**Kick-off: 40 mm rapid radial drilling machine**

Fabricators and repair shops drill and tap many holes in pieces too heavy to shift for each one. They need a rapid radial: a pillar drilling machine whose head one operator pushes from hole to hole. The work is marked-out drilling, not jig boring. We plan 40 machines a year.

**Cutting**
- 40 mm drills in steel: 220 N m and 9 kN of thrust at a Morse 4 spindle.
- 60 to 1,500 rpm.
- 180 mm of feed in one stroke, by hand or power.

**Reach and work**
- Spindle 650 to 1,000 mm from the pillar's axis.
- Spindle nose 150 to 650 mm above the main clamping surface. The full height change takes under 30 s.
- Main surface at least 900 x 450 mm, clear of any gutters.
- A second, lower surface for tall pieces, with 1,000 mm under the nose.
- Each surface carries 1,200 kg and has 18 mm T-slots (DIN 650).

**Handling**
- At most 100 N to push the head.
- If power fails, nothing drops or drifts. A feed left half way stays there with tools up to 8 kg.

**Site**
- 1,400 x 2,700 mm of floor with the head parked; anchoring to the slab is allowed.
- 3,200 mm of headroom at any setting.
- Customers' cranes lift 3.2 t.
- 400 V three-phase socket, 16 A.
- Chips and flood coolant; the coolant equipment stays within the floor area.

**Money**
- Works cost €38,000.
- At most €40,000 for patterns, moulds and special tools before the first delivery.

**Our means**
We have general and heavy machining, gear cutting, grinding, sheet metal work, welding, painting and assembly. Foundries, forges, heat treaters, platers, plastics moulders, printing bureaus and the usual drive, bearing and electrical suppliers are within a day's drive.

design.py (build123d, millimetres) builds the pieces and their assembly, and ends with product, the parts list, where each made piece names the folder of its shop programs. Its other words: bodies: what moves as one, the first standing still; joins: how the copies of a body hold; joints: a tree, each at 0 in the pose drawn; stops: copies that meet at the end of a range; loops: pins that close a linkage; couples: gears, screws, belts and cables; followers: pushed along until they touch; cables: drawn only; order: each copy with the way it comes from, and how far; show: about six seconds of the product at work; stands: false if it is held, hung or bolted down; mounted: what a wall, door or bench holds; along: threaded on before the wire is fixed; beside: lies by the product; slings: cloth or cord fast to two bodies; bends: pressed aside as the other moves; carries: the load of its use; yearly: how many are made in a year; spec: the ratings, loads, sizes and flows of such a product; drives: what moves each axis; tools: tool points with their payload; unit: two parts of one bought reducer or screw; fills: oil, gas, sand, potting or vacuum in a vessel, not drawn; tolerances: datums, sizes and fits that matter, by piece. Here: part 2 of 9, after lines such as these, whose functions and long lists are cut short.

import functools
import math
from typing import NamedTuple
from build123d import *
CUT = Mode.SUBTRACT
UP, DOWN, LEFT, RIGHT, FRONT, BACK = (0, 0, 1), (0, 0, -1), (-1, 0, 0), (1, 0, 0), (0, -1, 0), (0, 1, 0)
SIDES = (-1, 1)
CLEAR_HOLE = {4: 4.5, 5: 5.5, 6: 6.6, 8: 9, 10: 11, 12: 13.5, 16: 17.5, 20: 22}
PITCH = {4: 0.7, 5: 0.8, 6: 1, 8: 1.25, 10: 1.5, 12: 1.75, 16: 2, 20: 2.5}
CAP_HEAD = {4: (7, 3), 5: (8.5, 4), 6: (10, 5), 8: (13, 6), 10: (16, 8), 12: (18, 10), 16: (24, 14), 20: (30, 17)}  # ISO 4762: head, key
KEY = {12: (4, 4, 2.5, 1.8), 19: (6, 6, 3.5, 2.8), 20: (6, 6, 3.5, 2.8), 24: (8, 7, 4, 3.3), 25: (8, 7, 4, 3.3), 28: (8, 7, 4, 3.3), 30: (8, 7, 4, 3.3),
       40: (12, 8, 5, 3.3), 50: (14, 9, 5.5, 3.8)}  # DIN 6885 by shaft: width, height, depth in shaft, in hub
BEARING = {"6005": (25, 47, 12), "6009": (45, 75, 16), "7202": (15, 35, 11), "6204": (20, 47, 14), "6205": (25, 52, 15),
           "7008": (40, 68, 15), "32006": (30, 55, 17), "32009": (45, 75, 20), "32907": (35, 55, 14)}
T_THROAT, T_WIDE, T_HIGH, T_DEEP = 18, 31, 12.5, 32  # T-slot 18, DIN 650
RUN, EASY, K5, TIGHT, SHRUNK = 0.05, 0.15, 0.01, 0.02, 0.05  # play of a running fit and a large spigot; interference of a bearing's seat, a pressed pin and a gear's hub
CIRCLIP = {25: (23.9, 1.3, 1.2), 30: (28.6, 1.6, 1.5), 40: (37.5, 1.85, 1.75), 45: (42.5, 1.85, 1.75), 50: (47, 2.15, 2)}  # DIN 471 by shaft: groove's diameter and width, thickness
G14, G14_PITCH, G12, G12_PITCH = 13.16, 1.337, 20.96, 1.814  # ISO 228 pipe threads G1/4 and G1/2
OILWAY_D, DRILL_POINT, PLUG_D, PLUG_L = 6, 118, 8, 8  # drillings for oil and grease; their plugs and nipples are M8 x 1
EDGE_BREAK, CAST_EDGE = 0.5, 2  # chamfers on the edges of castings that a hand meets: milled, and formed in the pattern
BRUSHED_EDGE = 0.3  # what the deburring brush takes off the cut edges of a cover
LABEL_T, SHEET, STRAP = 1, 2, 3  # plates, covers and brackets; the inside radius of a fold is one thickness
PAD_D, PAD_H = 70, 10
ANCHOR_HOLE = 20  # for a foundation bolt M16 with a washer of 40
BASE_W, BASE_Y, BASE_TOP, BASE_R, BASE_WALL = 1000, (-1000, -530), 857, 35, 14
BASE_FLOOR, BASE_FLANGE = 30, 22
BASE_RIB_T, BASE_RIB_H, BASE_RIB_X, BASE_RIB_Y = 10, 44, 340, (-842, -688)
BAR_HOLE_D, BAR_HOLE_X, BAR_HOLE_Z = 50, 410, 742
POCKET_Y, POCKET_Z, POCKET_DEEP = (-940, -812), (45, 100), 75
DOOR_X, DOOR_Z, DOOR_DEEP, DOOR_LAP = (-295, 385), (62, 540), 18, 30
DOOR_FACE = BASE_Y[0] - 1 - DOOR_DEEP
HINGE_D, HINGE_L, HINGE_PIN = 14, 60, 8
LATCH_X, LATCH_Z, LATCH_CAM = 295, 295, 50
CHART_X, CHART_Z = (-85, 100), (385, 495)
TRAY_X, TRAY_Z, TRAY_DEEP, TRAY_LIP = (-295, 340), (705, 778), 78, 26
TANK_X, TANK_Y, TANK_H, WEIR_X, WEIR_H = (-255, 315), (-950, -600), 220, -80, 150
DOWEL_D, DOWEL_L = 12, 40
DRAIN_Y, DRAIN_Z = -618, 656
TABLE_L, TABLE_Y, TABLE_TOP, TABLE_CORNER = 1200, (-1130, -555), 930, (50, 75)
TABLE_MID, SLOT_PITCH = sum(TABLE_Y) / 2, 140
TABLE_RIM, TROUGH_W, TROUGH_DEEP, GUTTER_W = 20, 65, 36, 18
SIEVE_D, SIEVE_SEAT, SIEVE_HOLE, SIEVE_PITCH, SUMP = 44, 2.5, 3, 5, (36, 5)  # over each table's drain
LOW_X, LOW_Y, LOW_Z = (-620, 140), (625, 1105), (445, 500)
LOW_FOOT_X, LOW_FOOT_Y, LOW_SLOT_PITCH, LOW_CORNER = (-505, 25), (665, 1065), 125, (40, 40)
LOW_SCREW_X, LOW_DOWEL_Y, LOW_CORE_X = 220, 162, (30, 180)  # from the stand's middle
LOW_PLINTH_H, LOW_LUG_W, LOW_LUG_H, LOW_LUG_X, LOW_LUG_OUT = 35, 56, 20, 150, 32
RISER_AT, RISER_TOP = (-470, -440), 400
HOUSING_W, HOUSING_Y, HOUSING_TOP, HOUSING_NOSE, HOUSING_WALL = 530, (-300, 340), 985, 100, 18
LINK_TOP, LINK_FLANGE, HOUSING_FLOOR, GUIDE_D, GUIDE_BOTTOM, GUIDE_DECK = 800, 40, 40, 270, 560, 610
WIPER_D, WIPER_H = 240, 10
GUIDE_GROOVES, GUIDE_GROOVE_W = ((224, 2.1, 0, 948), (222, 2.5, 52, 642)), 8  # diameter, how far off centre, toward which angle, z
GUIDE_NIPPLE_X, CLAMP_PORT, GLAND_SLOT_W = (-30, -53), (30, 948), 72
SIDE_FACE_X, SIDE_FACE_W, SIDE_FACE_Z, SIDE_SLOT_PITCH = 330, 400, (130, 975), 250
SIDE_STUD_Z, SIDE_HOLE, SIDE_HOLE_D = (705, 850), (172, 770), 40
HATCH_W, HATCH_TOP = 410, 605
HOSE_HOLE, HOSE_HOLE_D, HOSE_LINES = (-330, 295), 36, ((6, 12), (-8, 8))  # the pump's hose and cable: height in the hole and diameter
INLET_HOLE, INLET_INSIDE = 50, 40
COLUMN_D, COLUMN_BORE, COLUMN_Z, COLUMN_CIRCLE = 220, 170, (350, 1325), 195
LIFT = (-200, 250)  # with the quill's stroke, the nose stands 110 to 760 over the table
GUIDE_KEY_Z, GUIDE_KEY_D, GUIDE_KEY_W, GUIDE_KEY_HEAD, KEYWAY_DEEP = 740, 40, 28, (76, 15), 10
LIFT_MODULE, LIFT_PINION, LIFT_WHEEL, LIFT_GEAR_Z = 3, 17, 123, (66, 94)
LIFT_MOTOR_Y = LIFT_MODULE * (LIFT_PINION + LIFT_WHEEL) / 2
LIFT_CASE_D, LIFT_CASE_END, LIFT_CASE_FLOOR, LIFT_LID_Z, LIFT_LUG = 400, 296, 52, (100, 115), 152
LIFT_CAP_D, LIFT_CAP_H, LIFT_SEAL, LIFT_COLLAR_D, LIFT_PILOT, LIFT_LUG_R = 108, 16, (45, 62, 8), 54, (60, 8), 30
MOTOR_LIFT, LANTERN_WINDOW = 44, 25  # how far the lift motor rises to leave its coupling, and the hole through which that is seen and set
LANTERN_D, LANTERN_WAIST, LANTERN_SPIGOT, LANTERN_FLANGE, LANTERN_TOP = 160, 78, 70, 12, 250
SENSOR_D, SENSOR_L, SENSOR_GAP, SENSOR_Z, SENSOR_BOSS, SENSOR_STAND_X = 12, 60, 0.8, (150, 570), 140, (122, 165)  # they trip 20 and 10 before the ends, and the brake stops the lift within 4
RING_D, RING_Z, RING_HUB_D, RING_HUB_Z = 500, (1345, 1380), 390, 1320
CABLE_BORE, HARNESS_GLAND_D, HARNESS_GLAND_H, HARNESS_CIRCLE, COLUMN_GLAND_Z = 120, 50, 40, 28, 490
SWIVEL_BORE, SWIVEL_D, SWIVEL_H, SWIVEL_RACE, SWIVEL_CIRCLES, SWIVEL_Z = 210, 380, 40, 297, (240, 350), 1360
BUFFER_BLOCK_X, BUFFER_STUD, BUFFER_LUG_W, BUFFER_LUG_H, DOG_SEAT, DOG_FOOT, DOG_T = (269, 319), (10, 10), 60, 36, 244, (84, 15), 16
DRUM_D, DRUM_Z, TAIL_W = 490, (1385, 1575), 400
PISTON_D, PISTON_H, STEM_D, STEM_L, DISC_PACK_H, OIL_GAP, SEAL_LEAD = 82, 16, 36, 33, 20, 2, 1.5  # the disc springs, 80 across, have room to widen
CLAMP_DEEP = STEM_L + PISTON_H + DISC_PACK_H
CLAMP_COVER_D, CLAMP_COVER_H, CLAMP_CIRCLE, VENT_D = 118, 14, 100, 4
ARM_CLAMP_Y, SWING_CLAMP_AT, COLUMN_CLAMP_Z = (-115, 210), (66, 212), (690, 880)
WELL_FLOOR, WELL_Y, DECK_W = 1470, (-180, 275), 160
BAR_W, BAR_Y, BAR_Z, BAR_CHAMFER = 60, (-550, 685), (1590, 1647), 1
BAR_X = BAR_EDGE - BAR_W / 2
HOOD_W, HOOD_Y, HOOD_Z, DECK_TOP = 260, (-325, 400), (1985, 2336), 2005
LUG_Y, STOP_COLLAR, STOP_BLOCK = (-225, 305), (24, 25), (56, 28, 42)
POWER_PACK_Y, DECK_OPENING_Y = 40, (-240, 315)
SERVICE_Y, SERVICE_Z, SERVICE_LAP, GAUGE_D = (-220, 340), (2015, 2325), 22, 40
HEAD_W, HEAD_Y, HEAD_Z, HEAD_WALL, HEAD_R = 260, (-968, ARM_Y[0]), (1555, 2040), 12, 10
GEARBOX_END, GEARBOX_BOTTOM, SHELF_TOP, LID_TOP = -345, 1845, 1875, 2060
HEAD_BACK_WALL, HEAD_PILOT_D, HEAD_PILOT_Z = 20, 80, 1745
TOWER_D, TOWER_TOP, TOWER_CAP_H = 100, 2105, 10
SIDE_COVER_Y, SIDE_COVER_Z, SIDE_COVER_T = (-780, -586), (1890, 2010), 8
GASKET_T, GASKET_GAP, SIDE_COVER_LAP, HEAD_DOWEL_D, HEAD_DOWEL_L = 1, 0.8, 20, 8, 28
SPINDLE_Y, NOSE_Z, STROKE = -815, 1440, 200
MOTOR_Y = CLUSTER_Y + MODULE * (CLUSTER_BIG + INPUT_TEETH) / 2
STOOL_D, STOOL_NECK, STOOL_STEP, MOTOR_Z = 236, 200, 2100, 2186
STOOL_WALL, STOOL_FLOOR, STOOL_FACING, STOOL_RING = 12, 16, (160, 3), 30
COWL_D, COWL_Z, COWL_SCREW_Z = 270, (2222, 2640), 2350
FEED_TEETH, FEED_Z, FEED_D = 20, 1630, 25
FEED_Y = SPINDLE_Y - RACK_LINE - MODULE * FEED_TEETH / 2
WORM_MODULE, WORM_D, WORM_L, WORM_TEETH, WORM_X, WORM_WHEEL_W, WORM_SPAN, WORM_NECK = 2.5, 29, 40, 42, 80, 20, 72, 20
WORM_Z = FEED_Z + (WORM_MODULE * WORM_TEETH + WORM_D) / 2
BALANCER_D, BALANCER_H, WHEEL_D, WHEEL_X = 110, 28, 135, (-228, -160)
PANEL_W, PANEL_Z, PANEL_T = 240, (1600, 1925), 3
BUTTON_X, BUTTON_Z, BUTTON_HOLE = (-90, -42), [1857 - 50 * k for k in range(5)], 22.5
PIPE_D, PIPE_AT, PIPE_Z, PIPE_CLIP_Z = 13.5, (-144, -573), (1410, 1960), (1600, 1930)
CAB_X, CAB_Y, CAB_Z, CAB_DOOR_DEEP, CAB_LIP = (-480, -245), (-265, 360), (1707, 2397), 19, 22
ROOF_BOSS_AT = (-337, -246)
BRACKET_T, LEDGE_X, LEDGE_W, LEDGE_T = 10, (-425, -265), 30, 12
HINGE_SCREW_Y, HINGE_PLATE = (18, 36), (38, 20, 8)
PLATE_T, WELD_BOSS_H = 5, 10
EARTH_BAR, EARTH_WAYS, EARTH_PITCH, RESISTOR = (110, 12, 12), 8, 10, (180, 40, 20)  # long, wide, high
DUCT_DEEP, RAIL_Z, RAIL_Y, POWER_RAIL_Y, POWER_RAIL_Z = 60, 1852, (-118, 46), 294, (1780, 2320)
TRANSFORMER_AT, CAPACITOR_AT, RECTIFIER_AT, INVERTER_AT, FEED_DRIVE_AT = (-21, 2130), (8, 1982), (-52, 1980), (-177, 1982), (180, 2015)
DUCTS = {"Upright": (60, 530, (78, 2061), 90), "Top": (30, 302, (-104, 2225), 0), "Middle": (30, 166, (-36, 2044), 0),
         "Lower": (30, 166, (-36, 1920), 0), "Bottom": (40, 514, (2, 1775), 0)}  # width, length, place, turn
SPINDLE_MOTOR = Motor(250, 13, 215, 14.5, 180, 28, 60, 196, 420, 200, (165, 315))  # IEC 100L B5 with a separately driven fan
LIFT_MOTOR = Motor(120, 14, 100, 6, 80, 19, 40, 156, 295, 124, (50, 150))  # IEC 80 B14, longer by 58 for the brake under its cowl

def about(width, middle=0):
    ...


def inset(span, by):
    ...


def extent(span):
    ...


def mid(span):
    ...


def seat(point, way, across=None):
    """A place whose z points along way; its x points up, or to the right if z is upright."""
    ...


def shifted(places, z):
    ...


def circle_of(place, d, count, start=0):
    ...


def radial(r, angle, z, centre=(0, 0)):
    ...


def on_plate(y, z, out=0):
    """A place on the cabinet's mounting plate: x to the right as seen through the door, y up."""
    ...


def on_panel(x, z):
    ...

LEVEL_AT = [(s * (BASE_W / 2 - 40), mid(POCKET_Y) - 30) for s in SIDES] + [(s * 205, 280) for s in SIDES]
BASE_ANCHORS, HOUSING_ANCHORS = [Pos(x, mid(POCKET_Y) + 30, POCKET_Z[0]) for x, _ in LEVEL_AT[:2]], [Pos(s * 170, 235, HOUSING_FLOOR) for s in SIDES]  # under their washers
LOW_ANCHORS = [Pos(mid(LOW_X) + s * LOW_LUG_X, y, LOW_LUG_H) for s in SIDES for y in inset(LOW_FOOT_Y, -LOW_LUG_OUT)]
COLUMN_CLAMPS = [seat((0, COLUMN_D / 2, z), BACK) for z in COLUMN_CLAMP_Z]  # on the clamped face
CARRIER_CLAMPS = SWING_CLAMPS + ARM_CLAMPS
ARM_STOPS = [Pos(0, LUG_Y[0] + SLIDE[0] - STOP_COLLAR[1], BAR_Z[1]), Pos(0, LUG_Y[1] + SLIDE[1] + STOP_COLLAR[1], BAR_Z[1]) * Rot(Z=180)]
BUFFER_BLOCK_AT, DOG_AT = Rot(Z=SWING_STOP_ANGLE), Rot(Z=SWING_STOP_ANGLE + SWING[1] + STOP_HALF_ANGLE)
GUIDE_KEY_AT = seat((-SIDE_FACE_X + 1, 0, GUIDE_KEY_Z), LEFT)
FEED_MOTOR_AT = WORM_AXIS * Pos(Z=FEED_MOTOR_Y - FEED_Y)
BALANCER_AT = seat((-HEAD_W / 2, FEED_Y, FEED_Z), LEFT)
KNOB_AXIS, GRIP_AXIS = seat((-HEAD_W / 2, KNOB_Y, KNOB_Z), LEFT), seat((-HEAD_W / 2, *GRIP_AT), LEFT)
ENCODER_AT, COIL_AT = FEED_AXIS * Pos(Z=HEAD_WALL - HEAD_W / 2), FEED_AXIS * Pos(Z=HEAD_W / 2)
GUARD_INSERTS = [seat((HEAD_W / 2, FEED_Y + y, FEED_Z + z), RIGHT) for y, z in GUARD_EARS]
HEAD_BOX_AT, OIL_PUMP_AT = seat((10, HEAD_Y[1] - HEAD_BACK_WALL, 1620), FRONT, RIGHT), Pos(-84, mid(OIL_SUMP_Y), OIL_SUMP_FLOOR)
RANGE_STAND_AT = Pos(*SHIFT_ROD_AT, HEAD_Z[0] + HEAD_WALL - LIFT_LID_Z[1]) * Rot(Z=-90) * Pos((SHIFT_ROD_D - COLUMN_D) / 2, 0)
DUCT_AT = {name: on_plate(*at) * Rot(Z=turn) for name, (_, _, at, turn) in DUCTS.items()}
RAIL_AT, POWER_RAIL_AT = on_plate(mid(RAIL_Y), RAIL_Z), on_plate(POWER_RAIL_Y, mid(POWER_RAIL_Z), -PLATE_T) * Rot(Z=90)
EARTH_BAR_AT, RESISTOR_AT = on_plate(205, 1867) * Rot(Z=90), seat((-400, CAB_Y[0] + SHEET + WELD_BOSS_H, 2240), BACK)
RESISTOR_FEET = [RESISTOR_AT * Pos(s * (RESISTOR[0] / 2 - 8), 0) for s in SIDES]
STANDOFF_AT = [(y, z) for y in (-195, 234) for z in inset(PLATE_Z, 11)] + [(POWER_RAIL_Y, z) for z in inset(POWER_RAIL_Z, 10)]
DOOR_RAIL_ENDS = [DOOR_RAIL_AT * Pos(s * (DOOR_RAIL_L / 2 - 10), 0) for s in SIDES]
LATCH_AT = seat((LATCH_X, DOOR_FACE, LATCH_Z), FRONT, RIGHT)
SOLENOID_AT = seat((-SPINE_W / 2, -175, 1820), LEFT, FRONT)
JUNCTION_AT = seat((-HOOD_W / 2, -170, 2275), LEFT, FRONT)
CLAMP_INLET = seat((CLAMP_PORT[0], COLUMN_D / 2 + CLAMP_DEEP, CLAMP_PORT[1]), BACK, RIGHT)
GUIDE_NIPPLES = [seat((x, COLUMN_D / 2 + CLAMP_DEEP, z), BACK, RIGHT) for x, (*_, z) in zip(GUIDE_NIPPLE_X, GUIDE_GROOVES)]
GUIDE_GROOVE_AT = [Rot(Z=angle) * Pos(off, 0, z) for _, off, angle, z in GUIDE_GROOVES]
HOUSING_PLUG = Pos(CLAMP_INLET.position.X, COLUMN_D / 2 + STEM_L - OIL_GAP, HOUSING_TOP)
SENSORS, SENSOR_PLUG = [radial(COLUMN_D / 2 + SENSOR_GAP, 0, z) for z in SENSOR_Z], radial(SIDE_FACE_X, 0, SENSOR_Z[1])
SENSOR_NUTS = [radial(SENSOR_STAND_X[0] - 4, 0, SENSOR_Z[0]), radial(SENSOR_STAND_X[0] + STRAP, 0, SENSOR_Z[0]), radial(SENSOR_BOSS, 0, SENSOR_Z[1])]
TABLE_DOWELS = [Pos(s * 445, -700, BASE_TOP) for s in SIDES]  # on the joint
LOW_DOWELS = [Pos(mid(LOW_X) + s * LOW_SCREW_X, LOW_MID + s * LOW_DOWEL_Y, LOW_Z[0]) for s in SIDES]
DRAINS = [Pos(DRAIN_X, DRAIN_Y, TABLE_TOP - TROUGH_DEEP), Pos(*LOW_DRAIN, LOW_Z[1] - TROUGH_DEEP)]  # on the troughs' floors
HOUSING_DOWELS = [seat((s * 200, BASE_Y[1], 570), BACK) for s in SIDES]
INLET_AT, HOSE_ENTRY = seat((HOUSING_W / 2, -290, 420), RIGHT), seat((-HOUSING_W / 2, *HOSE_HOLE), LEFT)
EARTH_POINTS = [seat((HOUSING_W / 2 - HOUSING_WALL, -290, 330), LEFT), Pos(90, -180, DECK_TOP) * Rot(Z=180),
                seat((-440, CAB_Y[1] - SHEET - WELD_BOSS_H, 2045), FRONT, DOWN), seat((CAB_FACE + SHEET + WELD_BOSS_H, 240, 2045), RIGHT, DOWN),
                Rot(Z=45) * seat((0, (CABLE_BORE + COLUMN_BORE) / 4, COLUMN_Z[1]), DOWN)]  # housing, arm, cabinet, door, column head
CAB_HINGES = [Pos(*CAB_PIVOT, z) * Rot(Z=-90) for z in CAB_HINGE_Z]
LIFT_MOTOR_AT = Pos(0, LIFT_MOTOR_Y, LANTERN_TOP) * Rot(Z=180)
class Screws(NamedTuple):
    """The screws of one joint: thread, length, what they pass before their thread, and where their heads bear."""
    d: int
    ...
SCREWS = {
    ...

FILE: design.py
    "Swivel outer screw": Screws(12, 45, SWIVEL_H - 13, circle_of(Pos(Z=SWIVEL_Z + SWIVEL_H - 13), SWIVEL_CIRCLES[1], 16)),
    "Swivel inner screw": Screws(12, 100, WELL_FLOOR - SWIVEL_Z - SWIVEL_H, circle_of(Pos(Z=WELL_FLOOR), SWIVEL_CIRCLES[0], 16)),
    "Stop dog screw": Screws(10, 25, DOG_FOOT[1] - 10, [DOG_AT * seat((DOG_SEAT + DOG_FOOT[1] - 10, s * (DOG_FOOT[0] / 2 - 13), mid(RING_Z) - 2), RIGHT) for s in SIDES]),
    "Buffer block screw": Screws(10, 45, BUFFER_LUG_H - 6, [BUFFER_BLOCK_AT * Pos(x, 0, DRUM_Z[0] + BUFFER_LUG_H - 6) for x in inset(BUFFER_BLOCK_X, 11)]),
    "Column clamp screw": Screws(10, 30, CLAMP_COVER_H, [s for place in COLUMN_CLAMPS for s in circle_of(place * Pos(Z=CLAMP_DEEP + CLAMP_COVER_H), CLAMP_CIRCLE, 4, 45)]),
    "Carrier clamp screw": Screws(10, 30, CLAMP_COVER_H, [s for place in CARRIER_CLAMPS for s in circle_of(place * Pos(Z=CLAMP_DEEP + CLAMP_COVER_H), CLAMP_CIRCLE, 4, 45)]),
    "Guide bar screw": Screws(12, 60, extent(BAR_Z) - 15, [seat((s * (BAR_X - 13), mid(BAR_Y) + 125 * (k - 4.5), BAR_Z[0] + 15), DOWN) for s in SIDES for k in range(10)]),
    "Arm stop screw": Screws(10, 45, STOP_BLOCK[2] - 12, [place * seat((s * 17, -STOP_BLOCK[1] / 2, 12 - STOP_BLOCK[2]), DOWN) for place in ARM_STOPS for s in SIDES]),
    "Head screw": Screws(16, 45, HEAD_BACK_WALL, [seat((s * 38, HEAD_Y[1] - HEAD_BACK_WALL, HEAD_PILOT_Z + t * 62), FRONT) for s in SIDES for t in SIDES]),
    "Lid screw": Screws(8, 25, 11, [Pos(s * (HEAD_W / 2 - 11), y, LID_TOP - 9) for s in SIDES for y in (-945, -785, -625, -495, -365)]),
    "Tower screw": Screws(5, 12, 4, circle_of(Pos(0, SPINDLE_Y, TOWER_TOP + 4), 87, 4, 45)),
    "Stool screw": Screws(10, 35, STOOL_FLOOR, circle_of(Pos(0, MOTOR_Y, LID_TOP + STOOL_FLOOR), 130, 4, 45)),
    "Spindle motor screw": Screws(12, 30, SPINDLE_MOTOR.thick, circle_of(Pos(0, MOTOR_Y, MOTOR_Z + SPINDLE_MOTOR.thick), SPINDLE_MOTOR.circle, 4, 45), "ISO4017"),
    "Cowl screw": Screws(6, 12, SHEET, [radial(COWL_D / 2, a, COWL_SCREW_Z, (0, MOTOR_Y)) for a in (0, 180)], "ISO7380"),
    "Side cover screw": Screws(6, 20, SIDE_COVER_T + GASKET_GAP, [seat((-HEAD_W / 2 - GASKET_GAP - SIDE_COVER_T, y, z), LEFT)
                                                                  for y in (*inset(SIDE_COVER_Y, 10), mid(SIDE_COVER_Y)) for z in inset(SIDE_COVER_Z, 10)], "ISO7380"),
    "Oil pump screw": Screws(5, 12, 4, [OIL_PUMP_AT * Pos(0, s * 30, 4) for s in SIDES]),
    "Head box screw": Screws(4, 10, 3, [HEAD_BOX_AT * Pos(s * 52, 0, 3) for s in SIDES], "ISO7380"),
    "Range stand screw": Screws(5, 12, STRAP, [RANGE_STAND_AT * Pos(SENSOR_STAND_X[1] - 10, s * 17, LIFT_LID_Z[1] + STRAP) for s in SIDES], "ISO7380"),
    "Encoder screw": Screws(4, 16, 7, circle_of(BALANCER_AT * Pos(Z=7 - HEAD_WALL), 62, 2, 90)),
    "Coil screw": Screws(5, 16, 8, circle_of(COIL_AT * Pos(Z=8), 84, 3, 60)),
    "Worm bracket screw": Screws(8, 20, 5, [seat((HEAD_W / 2 + 5, FEED_Y + y, WORM_Z + z), RIGHT) for y in (-33, 75) for z in (-4, 22)]),
    "Feed housing screw": Screws(8, 16, 5, [seat((HEAD_W / 2 + 5, y, z), RIGHT) for y, z in ((-900, 1750), (-745, 1750), (-590, 1750), (-590, 1600), (-770, 1600), (-946, 1625))]),
    "Guard screw": Screws(5, 16, 8, shifted(GUARD_INSERTS, 8)),
    "Feed motor screw": Screws(5, 16, 6, circle_of(FEED_MOTOR_AT * Pos(Z=6), 70, 4, 45)),
    "Clutch screw": Screws(6, 20, WORM_WHEEL_W - 7, circle_of(seat((WORM_X - WORM_WHEEL_W / 2 + 7, FEED_Y, FEED_Z), LEFT), 76, 6)),
    "Balancer screw": Screws(5, 30, BALANCER_H - 6, circle_of(BALANCER_AT * Pos(Z=BALANCER_H - 6), 96, 3)),
    "Knob boss screw": Screws(5, 12, 4, circle_of(KNOB_AXIS * Pos(Z=4), 74, 3, 60)),
    "Panel screw": Screws(4, 10, PANEL_T, [on_panel(s * (PANEL_W / 2 - 7), z) for s in SIDES for z in inset(PANEL_Z, 12)], "ISO7380"),
    "Pipe clip screw": Screws(5, 12, 4, [seat((-HEAD_W / 2 - 4, PIPE_AT[1], z), LEFT) for z in PIPE_CLIP_Z], "ISO7380"),
    "Solenoid screw": Screws(5, 12, 4, [SOLENOID_AT * Pos(s * 38, 0, 4) for s in SIDES]),
    "Junction box screw": Screws(4, 10, 3 + SHEET, [JUNCTION_AT * Pos(s * 52, 0, 3) for s in SIDES], "ISO7380"),
    "Power pack screw": Screws(8, 20, 6, [Pos(s * 100, POWER_PACK_Y + t * 70, DECK_TOP + 6) for s in SIDES for t in SIDES]),
    "Hood screw": Screws(6, 12, SHEET, [seat((s * HOOD_W / 2, y, HOOD_Z[0] + 10), (s, 0, 0)) for s in SIDES for y in (*inset(HOOD_Y, 60), mid(HOOD_Y))], "ISO7380"),
    "Service cover screw": Screws(6, 12, 2 * SHEET, [seat((HOOD_W / 2 + SHEET, y, z), RIGHT) for y in (*inset(SERVICE_Y, 11), mid(SERVICE_Y)) for z in inset(SERVICE_Z, 11)], "ISO7380"),
    "Bracket screw": Screws(10, 25, BRACKET_T, [seat((x, y, z), (0, s, 0)) for s, y in zip(SIDES, CAB_Y) for x, z in ((-195, 1620), (-195, 1510), (-130, 1510))]),
    "Cabinet screw": Screws(6, 12, SHEET, [Pos(x, y, CAB_Z[0] + SHEET) for x in (-410, -345) for y in inset(CAB_Y, 25)]),
    "Cabinet hinge screw": Screws(6, 12, 3 + SHEET, [place * seat((6, y, -HINGE_L / 4), LEFT) for place in CAB_HINGES for y in HINGE_SCREW_Y], "ISO7380"),
    "Plate screw": Screws(6, 12, PLATE_T, [on_plate(*at) for at in STANDOFF_AT[:4]], "ISO7380"),
    "Power rail screw": Screws(6, 10, 1, [on_plate(*at, 1 - PLATE_T) for at in STANDOFF_AT[4:]], "ISO7380"),
    "Door rail screw": Screws(6, 10, 1, shifted(DOOR_RAIL_ENDS, 1), "ISO7380"),
    "Rail screw": Screws(4, 6, 1, [RAIL_AT * Pos(s * (extent(RAIL_Y) / 2 - 10), 0, 1) for s in SIDES], "ISO7380"),
    "Duct screw": Screws(4, 6, 2, [DUCT_AT[name] * Pos(s * (duct[1] / 2 - 25), 0, 2) for name, duct in DUCTS.items() for s in SIDES], "ISO7380"),
    "Transformer screw": Screws(5, 8, 3, [on_plate(*TRANSFORMER_AT) * Pos(s * 45, t * 58, 3) for s in SIDES for t in SIDES], "ISO7380"),
    "Capacitor screw": Screws(4, 8, 3, circle_of(on_plate(*CAPACITOR_AT, 3), 66, 2, 120), "ISO7380"),
    "Rectifier screw": Screws(4, 16, 11, [on_plate(*RECTIFIER_AT, 11)], "ISO7380"),
    "Inverter screw": Screws(5, 8, 3, [on_plate(*INVERTER_AT) * Pos(s * 42, t * 132, 3) for s in SIDES for t in SIDES], "ISO7380"),
    "Feed drive screw": Screws(5, 8, 3, [on_plate(*FEED_DRIVE_AT) * Pos(0, t * 75, 3) for t in SIDES], "ISO7380"),
    "Earth bar screw": Screws(5, 10, 5, [EARTH_BAR_AT * Pos(s * (EARTH_BAR[0] / 2 - 6), 0, 5) for s in SIDES], "ISO7380"),
    "Resistor screw": Screws(6, 12, 3, shifted(RESISTOR_FEET, 3), "ISO7380"),
}
WELD_BOSSES = [*[on_plate(*at, -PLATE_T - WELD_BOSS_H) for at in STANDOFF_AT], *shifted(RESISTOR_FEET + EARTH_POINTS[2:4] + DOOR_RAIL_ENDS, -WELD_BOSS_H),
               seat((*ROOF_BOSS_AT, CAB_Z[1] - SHEET), DOWN)]
HINGE_PLATES = [place * seat((6 + 3 + SHEET, mid(HINGE_SCREW_Y), -HINGE_L / 4), LEFT, BACK) for place in CAB_HINGES]


class Holes(NamedTuple):
    """Like holes, which start at these places and run against their z. With a pitch they are tapped; a fit is reamed or bored; a flat floor bears a head; a lead only chamfers a mouth."""
    d: float
    deep: float
    places: list
    pitch: float = 0
    fit: bool = False
    flat: bool = False
    lead: bool = False


# Features. Each works on the piece that is being built.

def block(xs, ys, zs, mode=Mode.ADD, r=0, along=Axis.Z):
    """A box between the given sizes, its edges along one axis rounded."""
    (x0, x1), (y0, y1), (z0, z1) = sorted(xs), sorted(ys), sorted(zs)
    box = Solid.make_box(x1 - x0, y1 - y0, z1 - z0, Plane((x0, y0, z0)))
    add(box.fillet(r, box.edges().filter_by(along)) if r else box, mode=mode)


def room(xs, ys, zs, r):
    """A cored room, round in all its corners."""
    box = Solid.make_box(*(abs(extent(span)) for span in (xs, ys, zs)), Plane((min(xs), min(ys), min(zs))))
    add(box.fillet(r, box.edges()), mode=CUT)


def boss(d, zs, *places, mode=Mode.ADD):
    """A cylinder along the z of each place."""
    with Locations(*[place * Pos(Z=mid(zs)) for place in places or [Location()]]):
        Cylinder(d / 2, abs(extent(zs)), mode=mode)


def bore(d, zs, *places):
    boss(d, zs, *places, mode=CUT)


def prism(plane, outline, span, mode=Mode.ADD, r=0):
    """An outline on a plane, extruded from one distance to another along the plane's normal."""
    with BuildSketch(plane.offset(span[0])) as section:
        Polygon(*outline, align=None)
        if r:
            fillet(section.vertices(), r)
    extrude(section.sketch, extent(span), dir=plane.z_dir, mode=mode)


def turned(*profile, mode=Mode.ADD):
    """A closed profile of (diameter, z), revolved about z."""
    with BuildSketch(Plane.XZ) as section:
        Polygon(*[(d / 2, z) for d, z in profile], align=None)
    revolve(section.sketch, Axis.Z, mode=mode)


def stepped(start, *steps, hole=0, lead=0.5):
    """A shaft from z = start through steps of (diameter, to z), with a lead-in at both ends, of its hole too."""
    profile, z = [], start
    for d, to in steps:
        profile += [(d, z), (d, to)]
        z = to
    first, last = steps[0][0], steps[-1][0]
    inside = [(hole + 2 * lead, z), (hole, z - lead), (hole, start + lead), (hole + 2 * lead, start)] if hole else [(0, z), (0, start)]
    turned((first - 2 * lead, start), (first, start + lead), *profile[1:-1], (last, z - lead), (last - 2 * lead, z), *inside)


def groove(ds, zs):
    """A turned groove or recess between two diameters."""
    turned((ds[0], zs[0]), (ds[1], zs[0]), (ds[1], zs[1]), (ds[0], zs[1]), mode=CUT)


def circlip_groove(d, z, way=1):
    """The groove for a circlip that bears on a face at z and lies above it, or below."""
    root, wide, _ = CIRCLIP[d]
    groove((root, d + 1), (z, z + way * wide))


def thread_relief(d, pitch, z, way):
    """The groove in which an outside thread ends, before a shoulder at z."""
    groove((math.floor(2 * d - 3 * pitch) / 2, d + 0.5), (z, z + way * math.ceil(2 * pitch)))


def seats_in(name, frame):
    return [frame.inverse() * place for place in SCREWS[name].seats]


def countersunk(like):
    """These holes, with the edges of their mouths broken."""
    return [Holes(like.d, EDGE_BREAK, like.places, lead=True), like]


def clear_holes(name, frame=Location(), sink=0, back=False, broken=False):
    """Clearance holes for these screws, counterbored if sink is given, or drilled from the back. frame: where the piece stands. broken: the counterbores' mouths are chamfered."""
    joint, seats = SCREWS[name], seats_in(name, frame)
    if back:
        seats = [place * Pos(Z=-joint.grip) * Rot(X=180) for place in seats]
    sunk = [Holes(round(CAP_HEAD[joint.d][0] * 1.1 + 0.4), sink, shifted(seats, sink), flat=True)] if sink else []
    return [*(countersunk(*sunk) if broken else sunk), Holes(CLEAR_HOLE[joint.d], joint.grip + 0.5, seats)]


def some(holes, start, stop):
    """Of the holes that a joint has in several like pieces, those of one."""
    return [like._replace(places=like.places[start:stop]) for like in holes]


def tap_holes(*names, frame=Location()):
    """Tapped holes for these screws, three pitches deeper than their tips."""
    return [Holes(joint.d, joint.length - joint.grip + 3 * PITCH[joint.d], shifted(seats_in(name, frame), -joint.grip), PITCH[joint.d])
            for name in names for joint in [SCREWS[name]]]


def tap_through(wall, *names, frame=Location(), back=False):
    """Tapped holes for these screws right through a wall, from their side or from the back."""
    return [like._replace(deep=wall + 2 * like.pitch, places=[place * Pos(Z=-wall * back) * Rot(X=180 * back) for place in like.places]) for like in tap_holes(*names, frame=frame)]


def bearing_seat(size, places, deep=0, relief=1.5):
    """A housing seat H7, in which the standing outer ring can slide, with a relief behind it so that its shoulder bears on that ring alone."""
    _, outer, wide = BEARING[size]
    return [Holes(outer - 7, (deep or wide) + relief, places, flat=True), Holes(outer, deep or wide, places, fit=True)]


def oilway(place, length, port=False):
    """A drilling whose mouth takes a plug or nipple M8 x 1, or as a port a fitting G1/4."""
    mouth = Holes(G14, 13, [place], G14_PITCH) if port else Holes(PLUG_D, PLUG_L + 2, [place], 1)
    return [mouth, Holes(OILWAY_D, length, [place])]


def dowel_holes(places, behind, d=DOWEL_D, deep=DOWEL_L / 2 + 6):
    """Holes on one side of a joint, reamed with both pieces screwed together."""
    return Holes(d - TIGHT, deep, [place * Rot(X=180 * behind) for place in places], fit=True)


def anchor_holes(places, underside):
    return Holes(ANCHOR_HOLE, places[0].position.Z - underside + 2, [seat((place.position.X, place.position.Y, underside), DOWN) for place in places])


def cross_hole(d, across, *zs, angle=0):
    """For a pin, right through a round of that size."""
    return [Holes(d, across + 1, [radial(across / 2, angle, z) for z in zs])]


def drill(holes):
    for like in holes:
        if like.lead:
            with Locations(*like.places):
                Cone(like.d / 2 - 1, like.d / 2 + like.deep, like.deep + 1, align=(Align.CENTER, Align.CENTER, Align.MAX), mode=CUT)
        else:
            bore(like.d, (-like.deep, 0.5), *like.places)
        if like.d == OILWAY_D and not like.pitch:
            with Locations(*shifted(like.places, -like.deep)):
                Cone(0, like.d / 2, like.d / 2 * math.tan(math.radians(90 - DRILL_POINT / 2)), align=(Align.CENTER, Align.CENTER, Align.MAX), mode=CUT)


def clearance(name, frame=Location(), sink=0):
    drill(clear_holes(name, frame, sink))


def tapped(*names, frame=Location()):
    drill(tap_holes(*names, frame=frame))


def key_seat(d, z, length):
    """The closed seat of a parallel key in a shaft, on its +x side."""
    width, height, deep, _ = KEY[d]
    with BuildSketch(Plane.YZ.offset(d / 2 - deep)) as slot:
        with Locations((0, z)):
            SlotOverall(length, width, rotation=90)
    extrude(slot.sketch, height, mode=CUT)


def keyed_bore(d, zs, play=0):
    width, _, _, deep = KEY[d]
    bore(d + play, zs)
    block((0, d / 2 + deep), about(width), zs, CUT)


def slot_across(plane, ends, width, span):
    """A round-ended slot between two centres on a plane."""
    with BuildSketch(plane.offset(span[0])) as slot:
        SlotCenterPoint((Vector(ends[0]) + Vector(ends[1])) / 2, ends[1], width)
    extrude(slot.sketch, extent(span), dir=plane.z_dir, mode=CUT)


T_HALF = [(T_THROAT / 2, 1), (T_THROAT / 2, T_HIGH - T_DEEP), (T_WIDE / 2, T_HIGH - T_DEEP), (T_WIDE / 2, -T_DEEP)]
T_SECTION = T_HALF + [(-u, v) for u, v in reversed(T_HALF)]


def t_slot(plane, span):
    """T-slot 18 along the plane's normal; the plane's y points out of the face."""
    prism(plane, T_SECTION, span, CUT)


def gear_face(module, teeth, turn=0.0, backlash=0.06):
    """Involute teeth of 20 degrees; one tooth stands at the angle turn. backlash: in modules, off each tooth."""
    pitch = module * teeth / 2
    base, tip, root = pitch * math.cos(math.radians(20)), pitch + module, pitch - 1.25 * module

    def involute(r):
        angle = math.acos(min(base / r, 1))
        return math.tan(angle) - angle

    def flank(r, tooth, side):
        half = (math.pi / 2 - backlash) / teeth + involute(pitch) - involute(r)
        angle = math.radians(turn) + 2 * math.pi * tooth / teeth + side * half
        return r * math.cos(angle), r * math.sin(angle)

    low, edges = max(base, root), []
    radii = [low + (tip - low) * share for share in (0, 0.15, 0.4, 0.7, 1)]
    for k in range(teeth):
        for side in SIDES:
            edges.append(Edge.make_spline([Vector(flank(r, k, side)) for r in radii]))
            if low > root:
                edges.append(Edge.make_line(flank(root, k, side), flank(low, k, side)))
        edges.append(Edge.make_three_point_arc(flank(tip, k, -1), flank(tip, k, 0), flank(tip, k, 1)))
        edges.append(Edge.make_three_point_arc(flank(root, k, 1), flank(root, k + 0.5, 0), flank(root, k + 1, -1)))
    return Face(Wire(edges))


def gear(module, teeth, zs, gap_first=False, lead=0):
    """A spur gear with a tooth, or a gap, on +x. lead: the chamfer on teeth that slide into mesh, at their upper end or, if negative, their lower."""
    with BuildPart(mode=Mode.PRIVATE) as wheel:
        extrude(Pos(Z=zs[0]) * gear_face(module, teeth, 180 / teeth * gap_first), extent(zs), dir=UP)
        if lead:
            tip, end = module * (teeth + 2), zs[lead > 0]
            turned((tip - 4 * abs(lead), end + lead), (tip + 2 * abs(lead), end + lead), (tip + 2 * abs(lead), end - 2 * lead), mode=CUT)
    add(wheel.part)


def spline(sizes, zs, turn=0, mode=Mode.ADD):
    minor, major, width = sizes
    with BuildSketch(Plane.XY.offset(zs[0])) as section:
        with PolarLocations(0, 3, turn):
            Rectangle(major + 2, width)
        Circle(major / 2, mode=Mode.INTERSECT)
        Circle(minor / 2)
    extrude(section.sketch, extent(zs), mode=mode)


def folded(plane, course, span, thick=SHEET):
    """Folded sheet; the course is its middle line on the plane."""
    with BuildSketch(plane.offset(span[0])) as section:
        with BuildLine():
            FilletPolyline(*course, radius=1.5 * thick)
        trace(line_width=thick)
    extrude(section.sketch, extent(span), dir=plane.z_dir)


def brush(sheet, thick=SHEET):
    """Breaks the cut edges along both faces of a sheet."""
    cut = [face for face in sheet.faces() if math.isclose(min(edge.length for edge in face.edges()), thick, abs_tol=0.001)]
    chamfer([edge for face in cut for edge in face.edges() if edge.length > thick + 0.001], BRUSHED_EDGE)


def pan(face, wide, high, deep):
    """A door, folded back on four sides, with relieved corners. face: the plane of its front, whose z points inward."""
    for across, along, plane in ((wide, high, face), (high, wide, Plane(face.origin, face.y_dir, face.z_dir))):
        edge, section = (across - SHEET) / 2, Plane(plane.origin, plane.x_dir, -plane.y_dir)
        folded(section, [(-edge, deep), (-edge, SHEET / 2), (edge, SHEET / 2), (edge, deep)], about(along - 4 * SHEET))
        for s in SIDES:
            us = about(SHEET, s * edge)
            prism(section, [(us[0], 2.5 * SHEET), (us[1], 2.5 * SHEET), (us[1], deep), (us[0], deep)], about(along - 2 * SHEET - 0.6))


def clamp_bores(places):
    """Cylinder and stem's guide, each with a lead-in for its O-ring."""
    mouths, floors = shifted(places, CLAMP_DEEP), shifted(places, STEM_L - OIL_GAP)
    return [Holes(PISTON_D, SEAL_LEAD, mouths, lead=True), Holes(PISTON_D, CLAMP_DEEP - STEM_L + OIL_GAP, mouths, fit=True),
            Holes(STEM_D, SEAL_LEAD, floors, lead=True), Holes(STEM_D, CLAMP_DEEP + 3, mouths, fit=True)]


def cut_corners(xs, ys, corner):
    (x0, x1), (y0, y1), (a, b) = xs, ys, corner
    return [(x0 + a, y0), (x1 - a, y0), (x1, y0 + b), (x1, y1 - 15), (x1 - 15, y1), (x0 + 15, y1), (x0, y1 - 15), (x0, y0 + b)]


def table_top(xs, ys, zs, corner, stock):
    """A slab with a gutter all round and a trough at each end."""
    prism(Plane.XY, cut_corners(xs, ys, corner), (zs[0], zs[1] + stock))
    with BuildSketch(Plane.XY.offset(zs[1] + stock)) as gutter:
        Polygon(*cut_corners(inset(xs, TABLE_RIM), inset(ys, TABLE_RIM), [0.85 * size for size in corner]), align=None)
        fillet(gutter.vertices(), 10)
        with Locations((mid(xs), mid(ys))):
            RectangleRounded(extent(xs) - 2 * (TABLE_RIM + TROUGH_W), extent(ys) - 2 * (TABLE_RIM + GUTTER_W), 3, mode=CUT)
    channel = extrude(gutter.sketch, TROUGH_DEEP + stock, dir=DOWN, mode=Mode.PRIVATE).solid()
    add(channel.fillet(5, channel.edges().group_by(Axis.Z)[0]), mode=CUT)


def table_slots(xs, ys, pitch):
    """Where a table's three T-slots lie, and how far they run."""
    return [mid(ys) + k * pitch for k in (-1, 0, 1)], inset(xs, TABLE_RIM + TROUGH_W - 6)


def outlines(part, axis, *levels):
    """The outer edges of the flat faces that lie square to an axis at these levels."""
    return ShapeList(edge for level in levels for face in part.faces().filter_by(axis).filter_by_position(axis, *about(0.01, level)) for edge in face.outer_wire().edges())


def drain_holes(floor, thick):
    """A port G1/2 from below, and over it a sump and the sieve's seat."""
    return [Holes(G12, thick + 4, [floor * Pos(Z=-thick) * Rot(X=180)], G12_PITCH), Holes(*SUMP, [floor], flat=True), Holes(SIEVE_D + 0.6, SIEVE_SEAT, [floor], flat=True)]

# Base and tables. A casting's function takes the stock that it has on the faces to be machined.

def base_casting(stock=0):
    xs = about(BASE_W)
    with BuildPart() as base:
        block(xs, BASE_Y, (PAD_H, BASE_TOP + stock), r=BASE_R)
        room(inset(xs, BASE_WALL), inset(BASE_Y, BASE_WALL), (BASE_FLOOR, BASE_TOP - BASE_FLANGE), BASE_R - BASE_WALL)
        block(inset(xs, 85), inset(BASE_Y, 60), (BASE_FLOOR, BASE_TOP + stock), CUT, 40)  # core opening
        block(about(HOUSING_W), (BASE_Y[1] - BASE_WALL, BASE_Y[1] + stock), (PAD_H, LINK_TOP))  # joint with the column housing
        for s in SIDES:
            block(about(80, s * 200), (BASE_Y[1] - 25, BASE_Y[1] - 1), (PAD_H, BASE_TOP), r=8)  # bolting strips
            for y in BASE_RIB_Y:  # ribs from the table's flange to the floor
                block((s * (BASE_W / 2 - BASE_WALL - BASE_RIB_H), s * (BASE_W / 2 - 5)), about(BASE_RIB_T, y), (PAD_H, BASE_TOP), r=4)
            block(about(BASE_RIB_T, s * BASE_RIB_X), (BASE_Y[1] - BASE_WALL - BASE_RIB_H, BASE_Y[1] - 5), (PAD_H, BASE_TOP), r=4)
            block((s * (BASE_W / 2 - POCKET_DEEP - 12), s * (BASE_W / 2 - 5)), inset(POCKET_Y, -12), (PAD_H, POCKET_Z[1] + 12), r=14, along=Axis.X)
            block((s * (BASE_W / 2 - POCKET_DEEP), s * BASE_W), POCKET_Y, POCKET_Z, CUT, 6, Axis.X)  # levelling pocket
        block((DOOR_X[0] + DOOR_LAP, LATCH_X + LATCH_CAM - 14), about(4 * BASE_WALL, BASE_Y[0]), inset(DOOR_Z, DOOR_LAP), CUT, 20, Axis.Y)
        bore(BAR_HOLE_D, BASE_Y, *[seat((s * BAR_HOLE_X, 0, BAR_HOLE_Z), BACK) for s in SIDES])  # for the lifting bars
        drill([Holes(BAR_HOLE_D, CAST_EDGE / 2, [seat((s * BAR_HOLE_X, y, BAR_HOLE_Z), way) for s in SIDES for y, way in zip(BASE_Y, (FRONT, BACK))], lead=True)])
    return base.part


BASE_HOLES = [
    *countersunk(Holes(30, BASE_WALL + 2, [seat((-BASE_W / 2, DRAIN_Y, DRAIN_Z), LEFT)])),
    *countersunk(Holes(24, BASE_WALL + 2, [seat((RISER_AT[0] + 30, BASE_Y[1], RISER_TOP), BACK)])),  # suction hose
    Holes(20, POCKET_Z[0], [seat((*at, PAD_H), DOWN) for at in LEVEL_AT[:2]], PITCH[20]), anchor_holes(BASE_ANCHORS, PAD_H),
    *clear_holes("Housing screw", back=True), *clear_holes("Table screw", back=True),
    dowel_holes(TABLE_DOWELS + HOUSING_DOWELS, False), *tap_holes("Tray screw", "Door hinge screw")]


def make_base():
    with BuildPart() as base:
        add(base_casting())
        chamfer(outlines(base, Axis.Z, BASE_TOP), EDGE_BREAK)
        drill(BASE_HOLES)
    return base.part


def table_casting(stock=0):
    with BuildPart() as table:
        table_top(about(TABLE_L), TABLE_Y, (BASE_TOP - stock, TABLE_TOP), TABLE_CORNER, stock)
        drill([Holes(SIEVE_D + 0.6, EDGE_BREAK, DRAINS[:1], lead=True)])  # the rim of the sieve's seat
        for k in range(4):  # cored between the ribs
            for s in SIDES:
                for wide, off in ((90, SLOT_PITCH / 2), (65, SLOT_PITCH + 57.5)):
                    room(about(185, 205 * (k - 1.5)), about(wide, TABLE_MID + s * off), about(70, BASE_TOP), 15)
    return table.part


TABLE_HOLES = [*drain_holes(DRAINS[0], TABLE_TOP - TROUGH_DEEP - BASE_TOP), dowel_holes(TABLE_DOWELS, True), *tap_holes("Table screw")]


def make_table():
    slots, span = table_slots(about(TABLE_L), TABLE_Y, SLOT_PITCH)
    with BuildPart() as table:
        add(table_casting())
        for y in slots:
            t_slot(Plane((0, y, TABLE_TOP), BACK, RIGHT), span)
        under, *_, top = table.edges().group_by(Axis.Z)
        open_cores = under.filter_by_position(Axis.Y, TABLE_Y[0] + TABLE_RIM, BASE_Y[0]).filter_by_position(Axis.X, *about(BASE_W))
        slot_ends = [edge for x in inset(about(TABLE_L), TABLE_RIM + TROUGH_W) for y in slots
                     for edge in table.edges().filter_by_position(Axis.X, *about(1, x)).filter_by_position(Axis.Y, *about(2 * T_WIDE, y))]
        chamfer(outlines(table, Axis.Z, BASE_TOP) + open_cores + top + slot_ends, EDGE_BREAK)
        drill(TABLE_HOLES)
    return table.part


def low_table_casting(stock=0):
    with BuildPart() as table:
        table_top(LOW_X, LOW_Y, (LOW_Z[0] - stock, LOW_Z[1]), LOW_CORNER, stock)
    return table.part


LOW_TABLE_HOLES = [*drain_holes(DRAINS[1], extent(LOW_Z) - TROUGH_DEEP), dowel_holes(LOW_DOWELS, True), *tap_holes("Low table screw")]


def make_low_table():
    slots, span = table_slots(LOW_X, LOW_Y, LOW_SLOT_PITCH)
    with BuildPart() as table:
        add(low_table_casting())
        for y in slots:
            t_slot(Plane((0, y, LOW_Z[1]), BACK, RIGHT), span)
        chamfer(outlines(table, Axis.Z, LOW_Z[0]) + table.edges().group_by(Axis.Z)[-1], EDGE_BREAK)
        drill(LOW_TABLE_HOLES)
    return table.part


def low_table_stand_casting(stock=0):
    middle, top = mid(LOW_X), LOW_Z[0]
    with BuildPart() as stand:
        block(LOW_FOOT_X, LOW_FOOT_Y, (0, top + stock), r=20)
        block(inset(LOW_FOOT_X, -8), inset(LOW_FOOT_Y, -8), (-stock, LOW_PLINTH_H), r=28)
        for s in SIDES:  # lugs for the anchors
            block(about(LOW_LUG_W, middle + s * LOW_LUG_X), inset(LOW_FOOT_Y, -LOW_LUG_OUT - LOW_LUG_W / 2), (-stock, LOW_LUG_H), r=24)
        for y, edge in zip(inset(LOW_FOOT_Y, 5), inset(LOW_Y, 6)):
            prism(Plane.YZ, [(y, top + stock), (edge, top + stock), (edge, top - 5), (y, top - 150)], about(24, middle))
        room(inset(LOW_FOOT_X, BASE_WALL), inset(LOW_FOOT_Y, BASE_WALL), (-30, top - BASE_FLANGE), 12)
        block(about(BASE_RIB_T, middle), inset(LOW_FOOT_Y, 5), (top - 110, top))  # rib
        for s in SIDES:  # core openings
            block([middle + s * x for x in LOW_CORE_X], inset(LOW_FOOT_Y, 50), (0, top + stock), CUT, 30)
    return stand.part


LOW_STAND_HOLES = [*clear_holes("Low table screw", back=True), dowel_holes(LOW_DOWELS, False), anchor_holes(LOW_ANCHORS, 0)]


def make_low_table_stand():  # levelled on shims, anchored and grouted
    with BuildPart() as stand:
        add(low_table_stand_casting())
        drill(LOW_STAND_HOLES)
    return stand.part


def make_drain_sieve():  # keeps the chips out of the hose
    with BuildPart() as sieve:
        with BuildSketch():
            Circle(SIEVE_D / 2)
            for ring in (1, 2, 3):
                with PolarLocations(ring * SIEVE_PITCH, 6 * ring):
                    Circle(SIEVE_HOLE / 2, mode=CUT)
        extrude(amount=SHEET)
    return sieve.part


def make_base_door():
    with BuildPart() as door:
        pan(Plane((mid(DOOR_X), DOOR_FACE, mid(DOOR_Z)), RIGHT, BACK), extent(DOOR_X), extent(DOOR_Z), DOOR_DEEP)
        bore(BUTTON_HOLE, about(10), LATCH_AT)
    return door.part


def make_chart_plate(brushed=True):
    with BuildPart() as plate:
        block(about(extent(CHART_X)), about(extent(CHART_Z)), (0, LABEL_T), r=4)
        if brushed:
            brush(plate, LABEL_T)
    return plate.part


def make_tool_tray(brushed=True):
    (front, back), low = inset((BASE_Y[0] - TRAY_DEEP, BASE_Y[0]), SHEET / 2), TRAY_Z[0] + SHEET / 2
    with BuildPart() as tray:
        folded(Plane.YZ, [(front, TRAY_Z[0] + TRAY_LIP), (front, low), (back, low), (back, TRAY_Z[1])], TRAY_X)
        if brushed:
            brush(tray)
        clearance("Tray screw")
    return tray.part


def make_coolant_tank():
    side = (extent(TANK_Y) - SHEET) / 2
    with BuildPart() as tank:
        folded(Plane.YZ, [(-side, TANK_H), (-side, SHEET / 2), (side, SHEET / 2), (side, TANK_H)], about(extent(TANK_X)))
    return tank.part


def tank_wall(high):
    block(about(SHEET), about(extent(TANK_Y) - 2 * SHEET), (SHEET, high), r=SHEET, along=Axis.X)


def make_tank_end():
    with BuildPart() as end:
        tank_wall(TANK_H)
    return end.part


def make_tank_weir():  # chips settle before it
    with BuildPart() as weir:
        tank_wall(WEIR_H)
    return weir.part


# Column housing, lift and column

def column_housing_casting(stock=0):
    xs, (front, back), wall = about(HOUSING_W), HOUSING_Y, HOUSING_WALL
    with BuildPart() as housing:
        for less, mode in ((0, Mode.ADD), (wall, CUT)):
            floor, flange = (HOUSING_FLOOR - 6, LINK_FLANGE) if less else (PAD_H, -stock)
            with BuildSketch(Plane.YZ) as side:
                Polygon((BASE_Y[1] + flange, floor), (back - less, floor), (back - less, HOUSING_TOP - less), (front + less, HOUSING_TOP - less),
                        (front + less, LINK_TOP - less), (BASE_Y[1] + flange, LINK_TOP - less), align=None)
                fillet(side.vertices().group_by(Axis.Y)[1].sort_by(Axis.X)[-1], 10 + less)
                fillet(side.vertices().group_by(Axis.Y)[-1].sort_by(Axis.X)[0], HOUSING_NOSE - less)
            body = extrude(side.sketch, HOUSING_W / 2 - less, both=True, mode=Mode.PRIVATE).solid()
            if less:
                body = body.fillet(10, [edge for face in body.faces().filter_by(Axis.X) for edge in face.edges()] + body.edges().filter_by(Axis.X).group_by(Axis.Y)[0]
                                   + body.edges().filter_by(Axis.X).group_by(Axis.Y)[-1])
            else:
                body = body.fillet(20, body.edges().filter_by(Axis.Z).group_by(Axis.Y)[-1])
                body = body.chamfer(CAST_EDGE, None, body.edges().filter_by(Axis.Y).group_by(Axis.Z)[-1])  # runs on round the back and down the nose
            add(body, mode=mode)
        block(about(300), about(100, BASE_Y[1]), (100, LINK_TOP - 80), CUT, 40, Axis.Y)  # core opening
        block(about(HATCH_W), (back - 2 * wall, back), (HOUSING_FLOOR + stock, HATCH_TOP), CUT)
        block(about(HATCH_W), (-LIFT_CASE_D / 2, back - 1), (PAD_H, HOUSING_FLOOR + stock))  # seat of the lift gearbox
        block(about(200), (back - 2 * wall, back), (GUIDE_DECK + wall, HOUSING_TOP - wall - 1), CUT, 20, Axis.Y)  # opening to the clamps
        boss(GUIDE_D, (GUIDE_BOTTOM, HOUSING_TOP))  # column guide with its web and deck
        block(xs, about(wall), (GUIDE_DECK, HOUSING_TOP))
        block(inset(xs, 5), (-170, back - 5), (GUIDE_DECK, GUIDE_DECK + wall))
        bore(90, about(4 * wall, GUIDE_DECK), *[Pos(s * 170, 200) for s in SIDES])
        block(about(GLAND_SLOT_W), (-200, 0), (COLUMN_GLAND_Z, COLUMN_GLAND_Z + LIFT[1] + 45), CUT, 30, Axis.Y)  # the column's gland rises in this slot
        boss(RING_HUB_D, (HOUSING_TOP - wall, HOUSING_TOP + stock))
        boss(70, (-SIDE_FACE_X + 1, -20), GUIDE_KEY_AT)
        boss(28, (-20, 0), SENSOR_NUTS[2])
        bore(LIFT_MOTOR.body + 6, (LIFT_MOTOR.length, LIFT_MOTOR.length + MOTOR_LIFT + 6), LIFT_MOTOR_AT)  # room to lift the motor off
        block(about(CLAMP_COVER_D + 6), (0, COLUMN_D / 2 + CLAMP_DEEP + stock), (GUIDE_DECK + 1, HOUSING_TOP), r=16, along=Axis.Y)
        for s in SIDES:  # upright clamping faces, cored from within
            block((s * xs[1], s * (SIDE_FACE_X + stock)), about(SIDE_FACE_W), SIDE_FACE_Z)
            room((s * (xs[1] - 2 * wall), s * (SIDE_FACE_X - 25)), about(SIDE_SLOT_PITCH - 80), (SIDE_FACE_Z[0] + 25, GUIDE_DECK - 20), 16)
        bore(SIDE_HOLE_D, about(2 * (SIDE_FACE_X + stock)), seat((0, *SIDE_HOLE), RIGHT))  # for the lifting bar
        drill([Holes(SIDE_HOLE_D, CAST_EDGE / 2 + stock, [seat((s * (SIDE_FACE_X + stock), *SIDE_HOLE), (s, 0, 0)) for s in SIDES], lead=True),
               Holes(GUIDE_KEY_HEAD[0] + 2, CAST_EDGE / 2 + stock, [GUIDE_KEY_AT * Pos(Z=1 + stock)], lead=True)])  # the chamfers of these mouths are cast
        bore(COLUMN_D - 2 * stock, (GUIDE_BOTTOM - 1, HOUSING_TOP + stock))
    return housing.part


HOUSING_OILWAY = oilway(HOUSING_PLUG, HOUSING_TOP - COLUMN_CLAMP_Z[0] - 22)  # along the floor of the upper cylinder into the lower
HOUSING_HOLES = [  # but for the guide key's
    Holes(WIPER_D, WIPER_H, [Pos(Z=HOUSING_TOP)], fit=True),
    Holes(GUIDE_KEY_HEAD[0] + 2, GUIDE_KEY_HEAD[1] + 1, [GUIDE_KEY_AT * Pos(Z=1)], fit=True), Holes(GUIDE_KEY_D, 1, [GUIDE_KEY_AT * Pos(Z=-GUIDE_KEY_HEAD[1])], lead=True),
    Holes(GUIDE_KEY_D, SIDE_FACE_X - COLUMN_D / 2 + 5, [GUIDE_KEY_AT], fit=True), *clamp_bores(COLUMN_CLAMPS),
    *countersunk(Holes(HOSE_HOLE_D, HOUSING_WALL + 2, [HOSE_ENTRY])), Holes(INLET_HOLE, HOUSING_WALL + 2, [INLET_AT]),
    Holes(LIFT_PILOT[0], HOUSING_FLOOR - PAD_H + 2, [Pos(Z=HOUSING_FLOOR)], fit=True), anchor_holes(HOUSING_ANCHORS, PAD_H), Holes(G12, 30, [SENSOR_PLUG], G12_PITCH),
    *oilway(CLAMP_INLET, CLAMP_DEEP - STEM_L + OIL_GAP + 3, True), *oilway(GUIDE_NIPPLES[0], CLAMP_DEEP + 8), *oilway(GUIDE_NIPPLES[1], CLAMP_DEEP + 14),
    Holes(SENSOR_D, SENSOR_BOSS - COLUMN_D / 2 + 3, SENSOR_NUTS[2:], 1), Holes(20, HOUSING_FLOOR, [seat((*at, PAD_H), DOWN) for at in LEVEL_AT[2:]], PITCH[20]),
    *countersunk(Holes(6, HOUSING_WALL + 2, [place * Pos(Z=-HOUSING_WALL) * Rot(X=180) for place in [EARTH_POINTS[0], *shifted(SCREWS["Harness clip screw"].seats, -SHEET)]], PITCH[6])),
    Holes(12, HOUSING_FLOOR, [seat((s * LIFT_LUG, t * LIFT_LUG, PAD_H), DOWN) for s in SIDES for t in SIDES], PITCH[12]), dowel_holes(HOUSING_DOWELS, True),
    *tap_holes("Bellows foot screw", "Housing screw", "Hatch screw", "Guide key screw", "Column clamp screw", "Inlet screw")]


def make_column_housing():
    with BuildPart() as housing:
        add(column_housing_casting())
        for s in SIDES:
            for t in SIDES:
                t_slot(Plane((s * SIDE_FACE_X, t * SIDE_SLOT_PITCH / 2, 0), (0, -s, 0), UP), inset(SIDE_FACE_Z, -1))
        slot_ends = outlines(housing, Axis.Z, *SIDE_FACE_Z).filter_by(lambda edge: HOUSING_W / 2 + 1 < abs(edge.center().X) < SIDE_FACE_X - 1)
        chamfer(outlines(housing, Axis.X, -SIDE_FACE_X, SIDE_FACE_X) + slot_ends, EDGE_BREAK)
        for (d, *_), place in zip(GUIDE_GROOVES, GUIDE_GROOVE_AT):
            bore(d, about(GUIDE_GROOVE_W), place)
        drill(HOUSING_HOLES + HOUSING_OILWAY)
    return housing.part


def make_hatch_cover(brushed=True):
    with BuildPart() as cover:
        block(about(HATCH_W + 56), (HOUSING_Y[1], HOUSING_Y[1] + SHEET), (25, HOUSING_TOP - 8), r=10, along=Axis.Y)
        with BuildSketch(Plane((0, HOUSING_Y[1], 500), RIGHT, BACK)):
            with GridLocations(120, 16, 3, 8):
                SlotOverall(100, 6)
        extrude(amount=SHEET, mode=CUT)  # air for the lift motor
        if brushed:
            brush(cover)
        clearance("Hatch screw")
    return cover.part


def lift_case_outline(zs):
    with BuildSketch(Plane.XY.offset(zs[0])) as outline:
        Circle(LIFT_CASE_D / 2)
        with Locations((0, LIFT_MOTOR_Y)):
            Circle(LANTERN_D / 2)
        with GridLocations(2 * LIFT_LUG, 2 * LIFT_LUG, 2, 2):
            Circle(LIFT_LUG_R)
        fillet([corner for corner in outline.vertices() if abs(math.hypot(corner.X, corner.Y) - LIFT_CASE_D / 2) < 0.01 and abs(corner.Y) > 1], 12)
    extrude(outline.sketch, extent(zs))


THRUST_BOSS_TOP, PILOT_FOOT = LIFT_GEAR_Z[0] - 4, HOUSING_FLOOR - LIFT_PILOT[1]
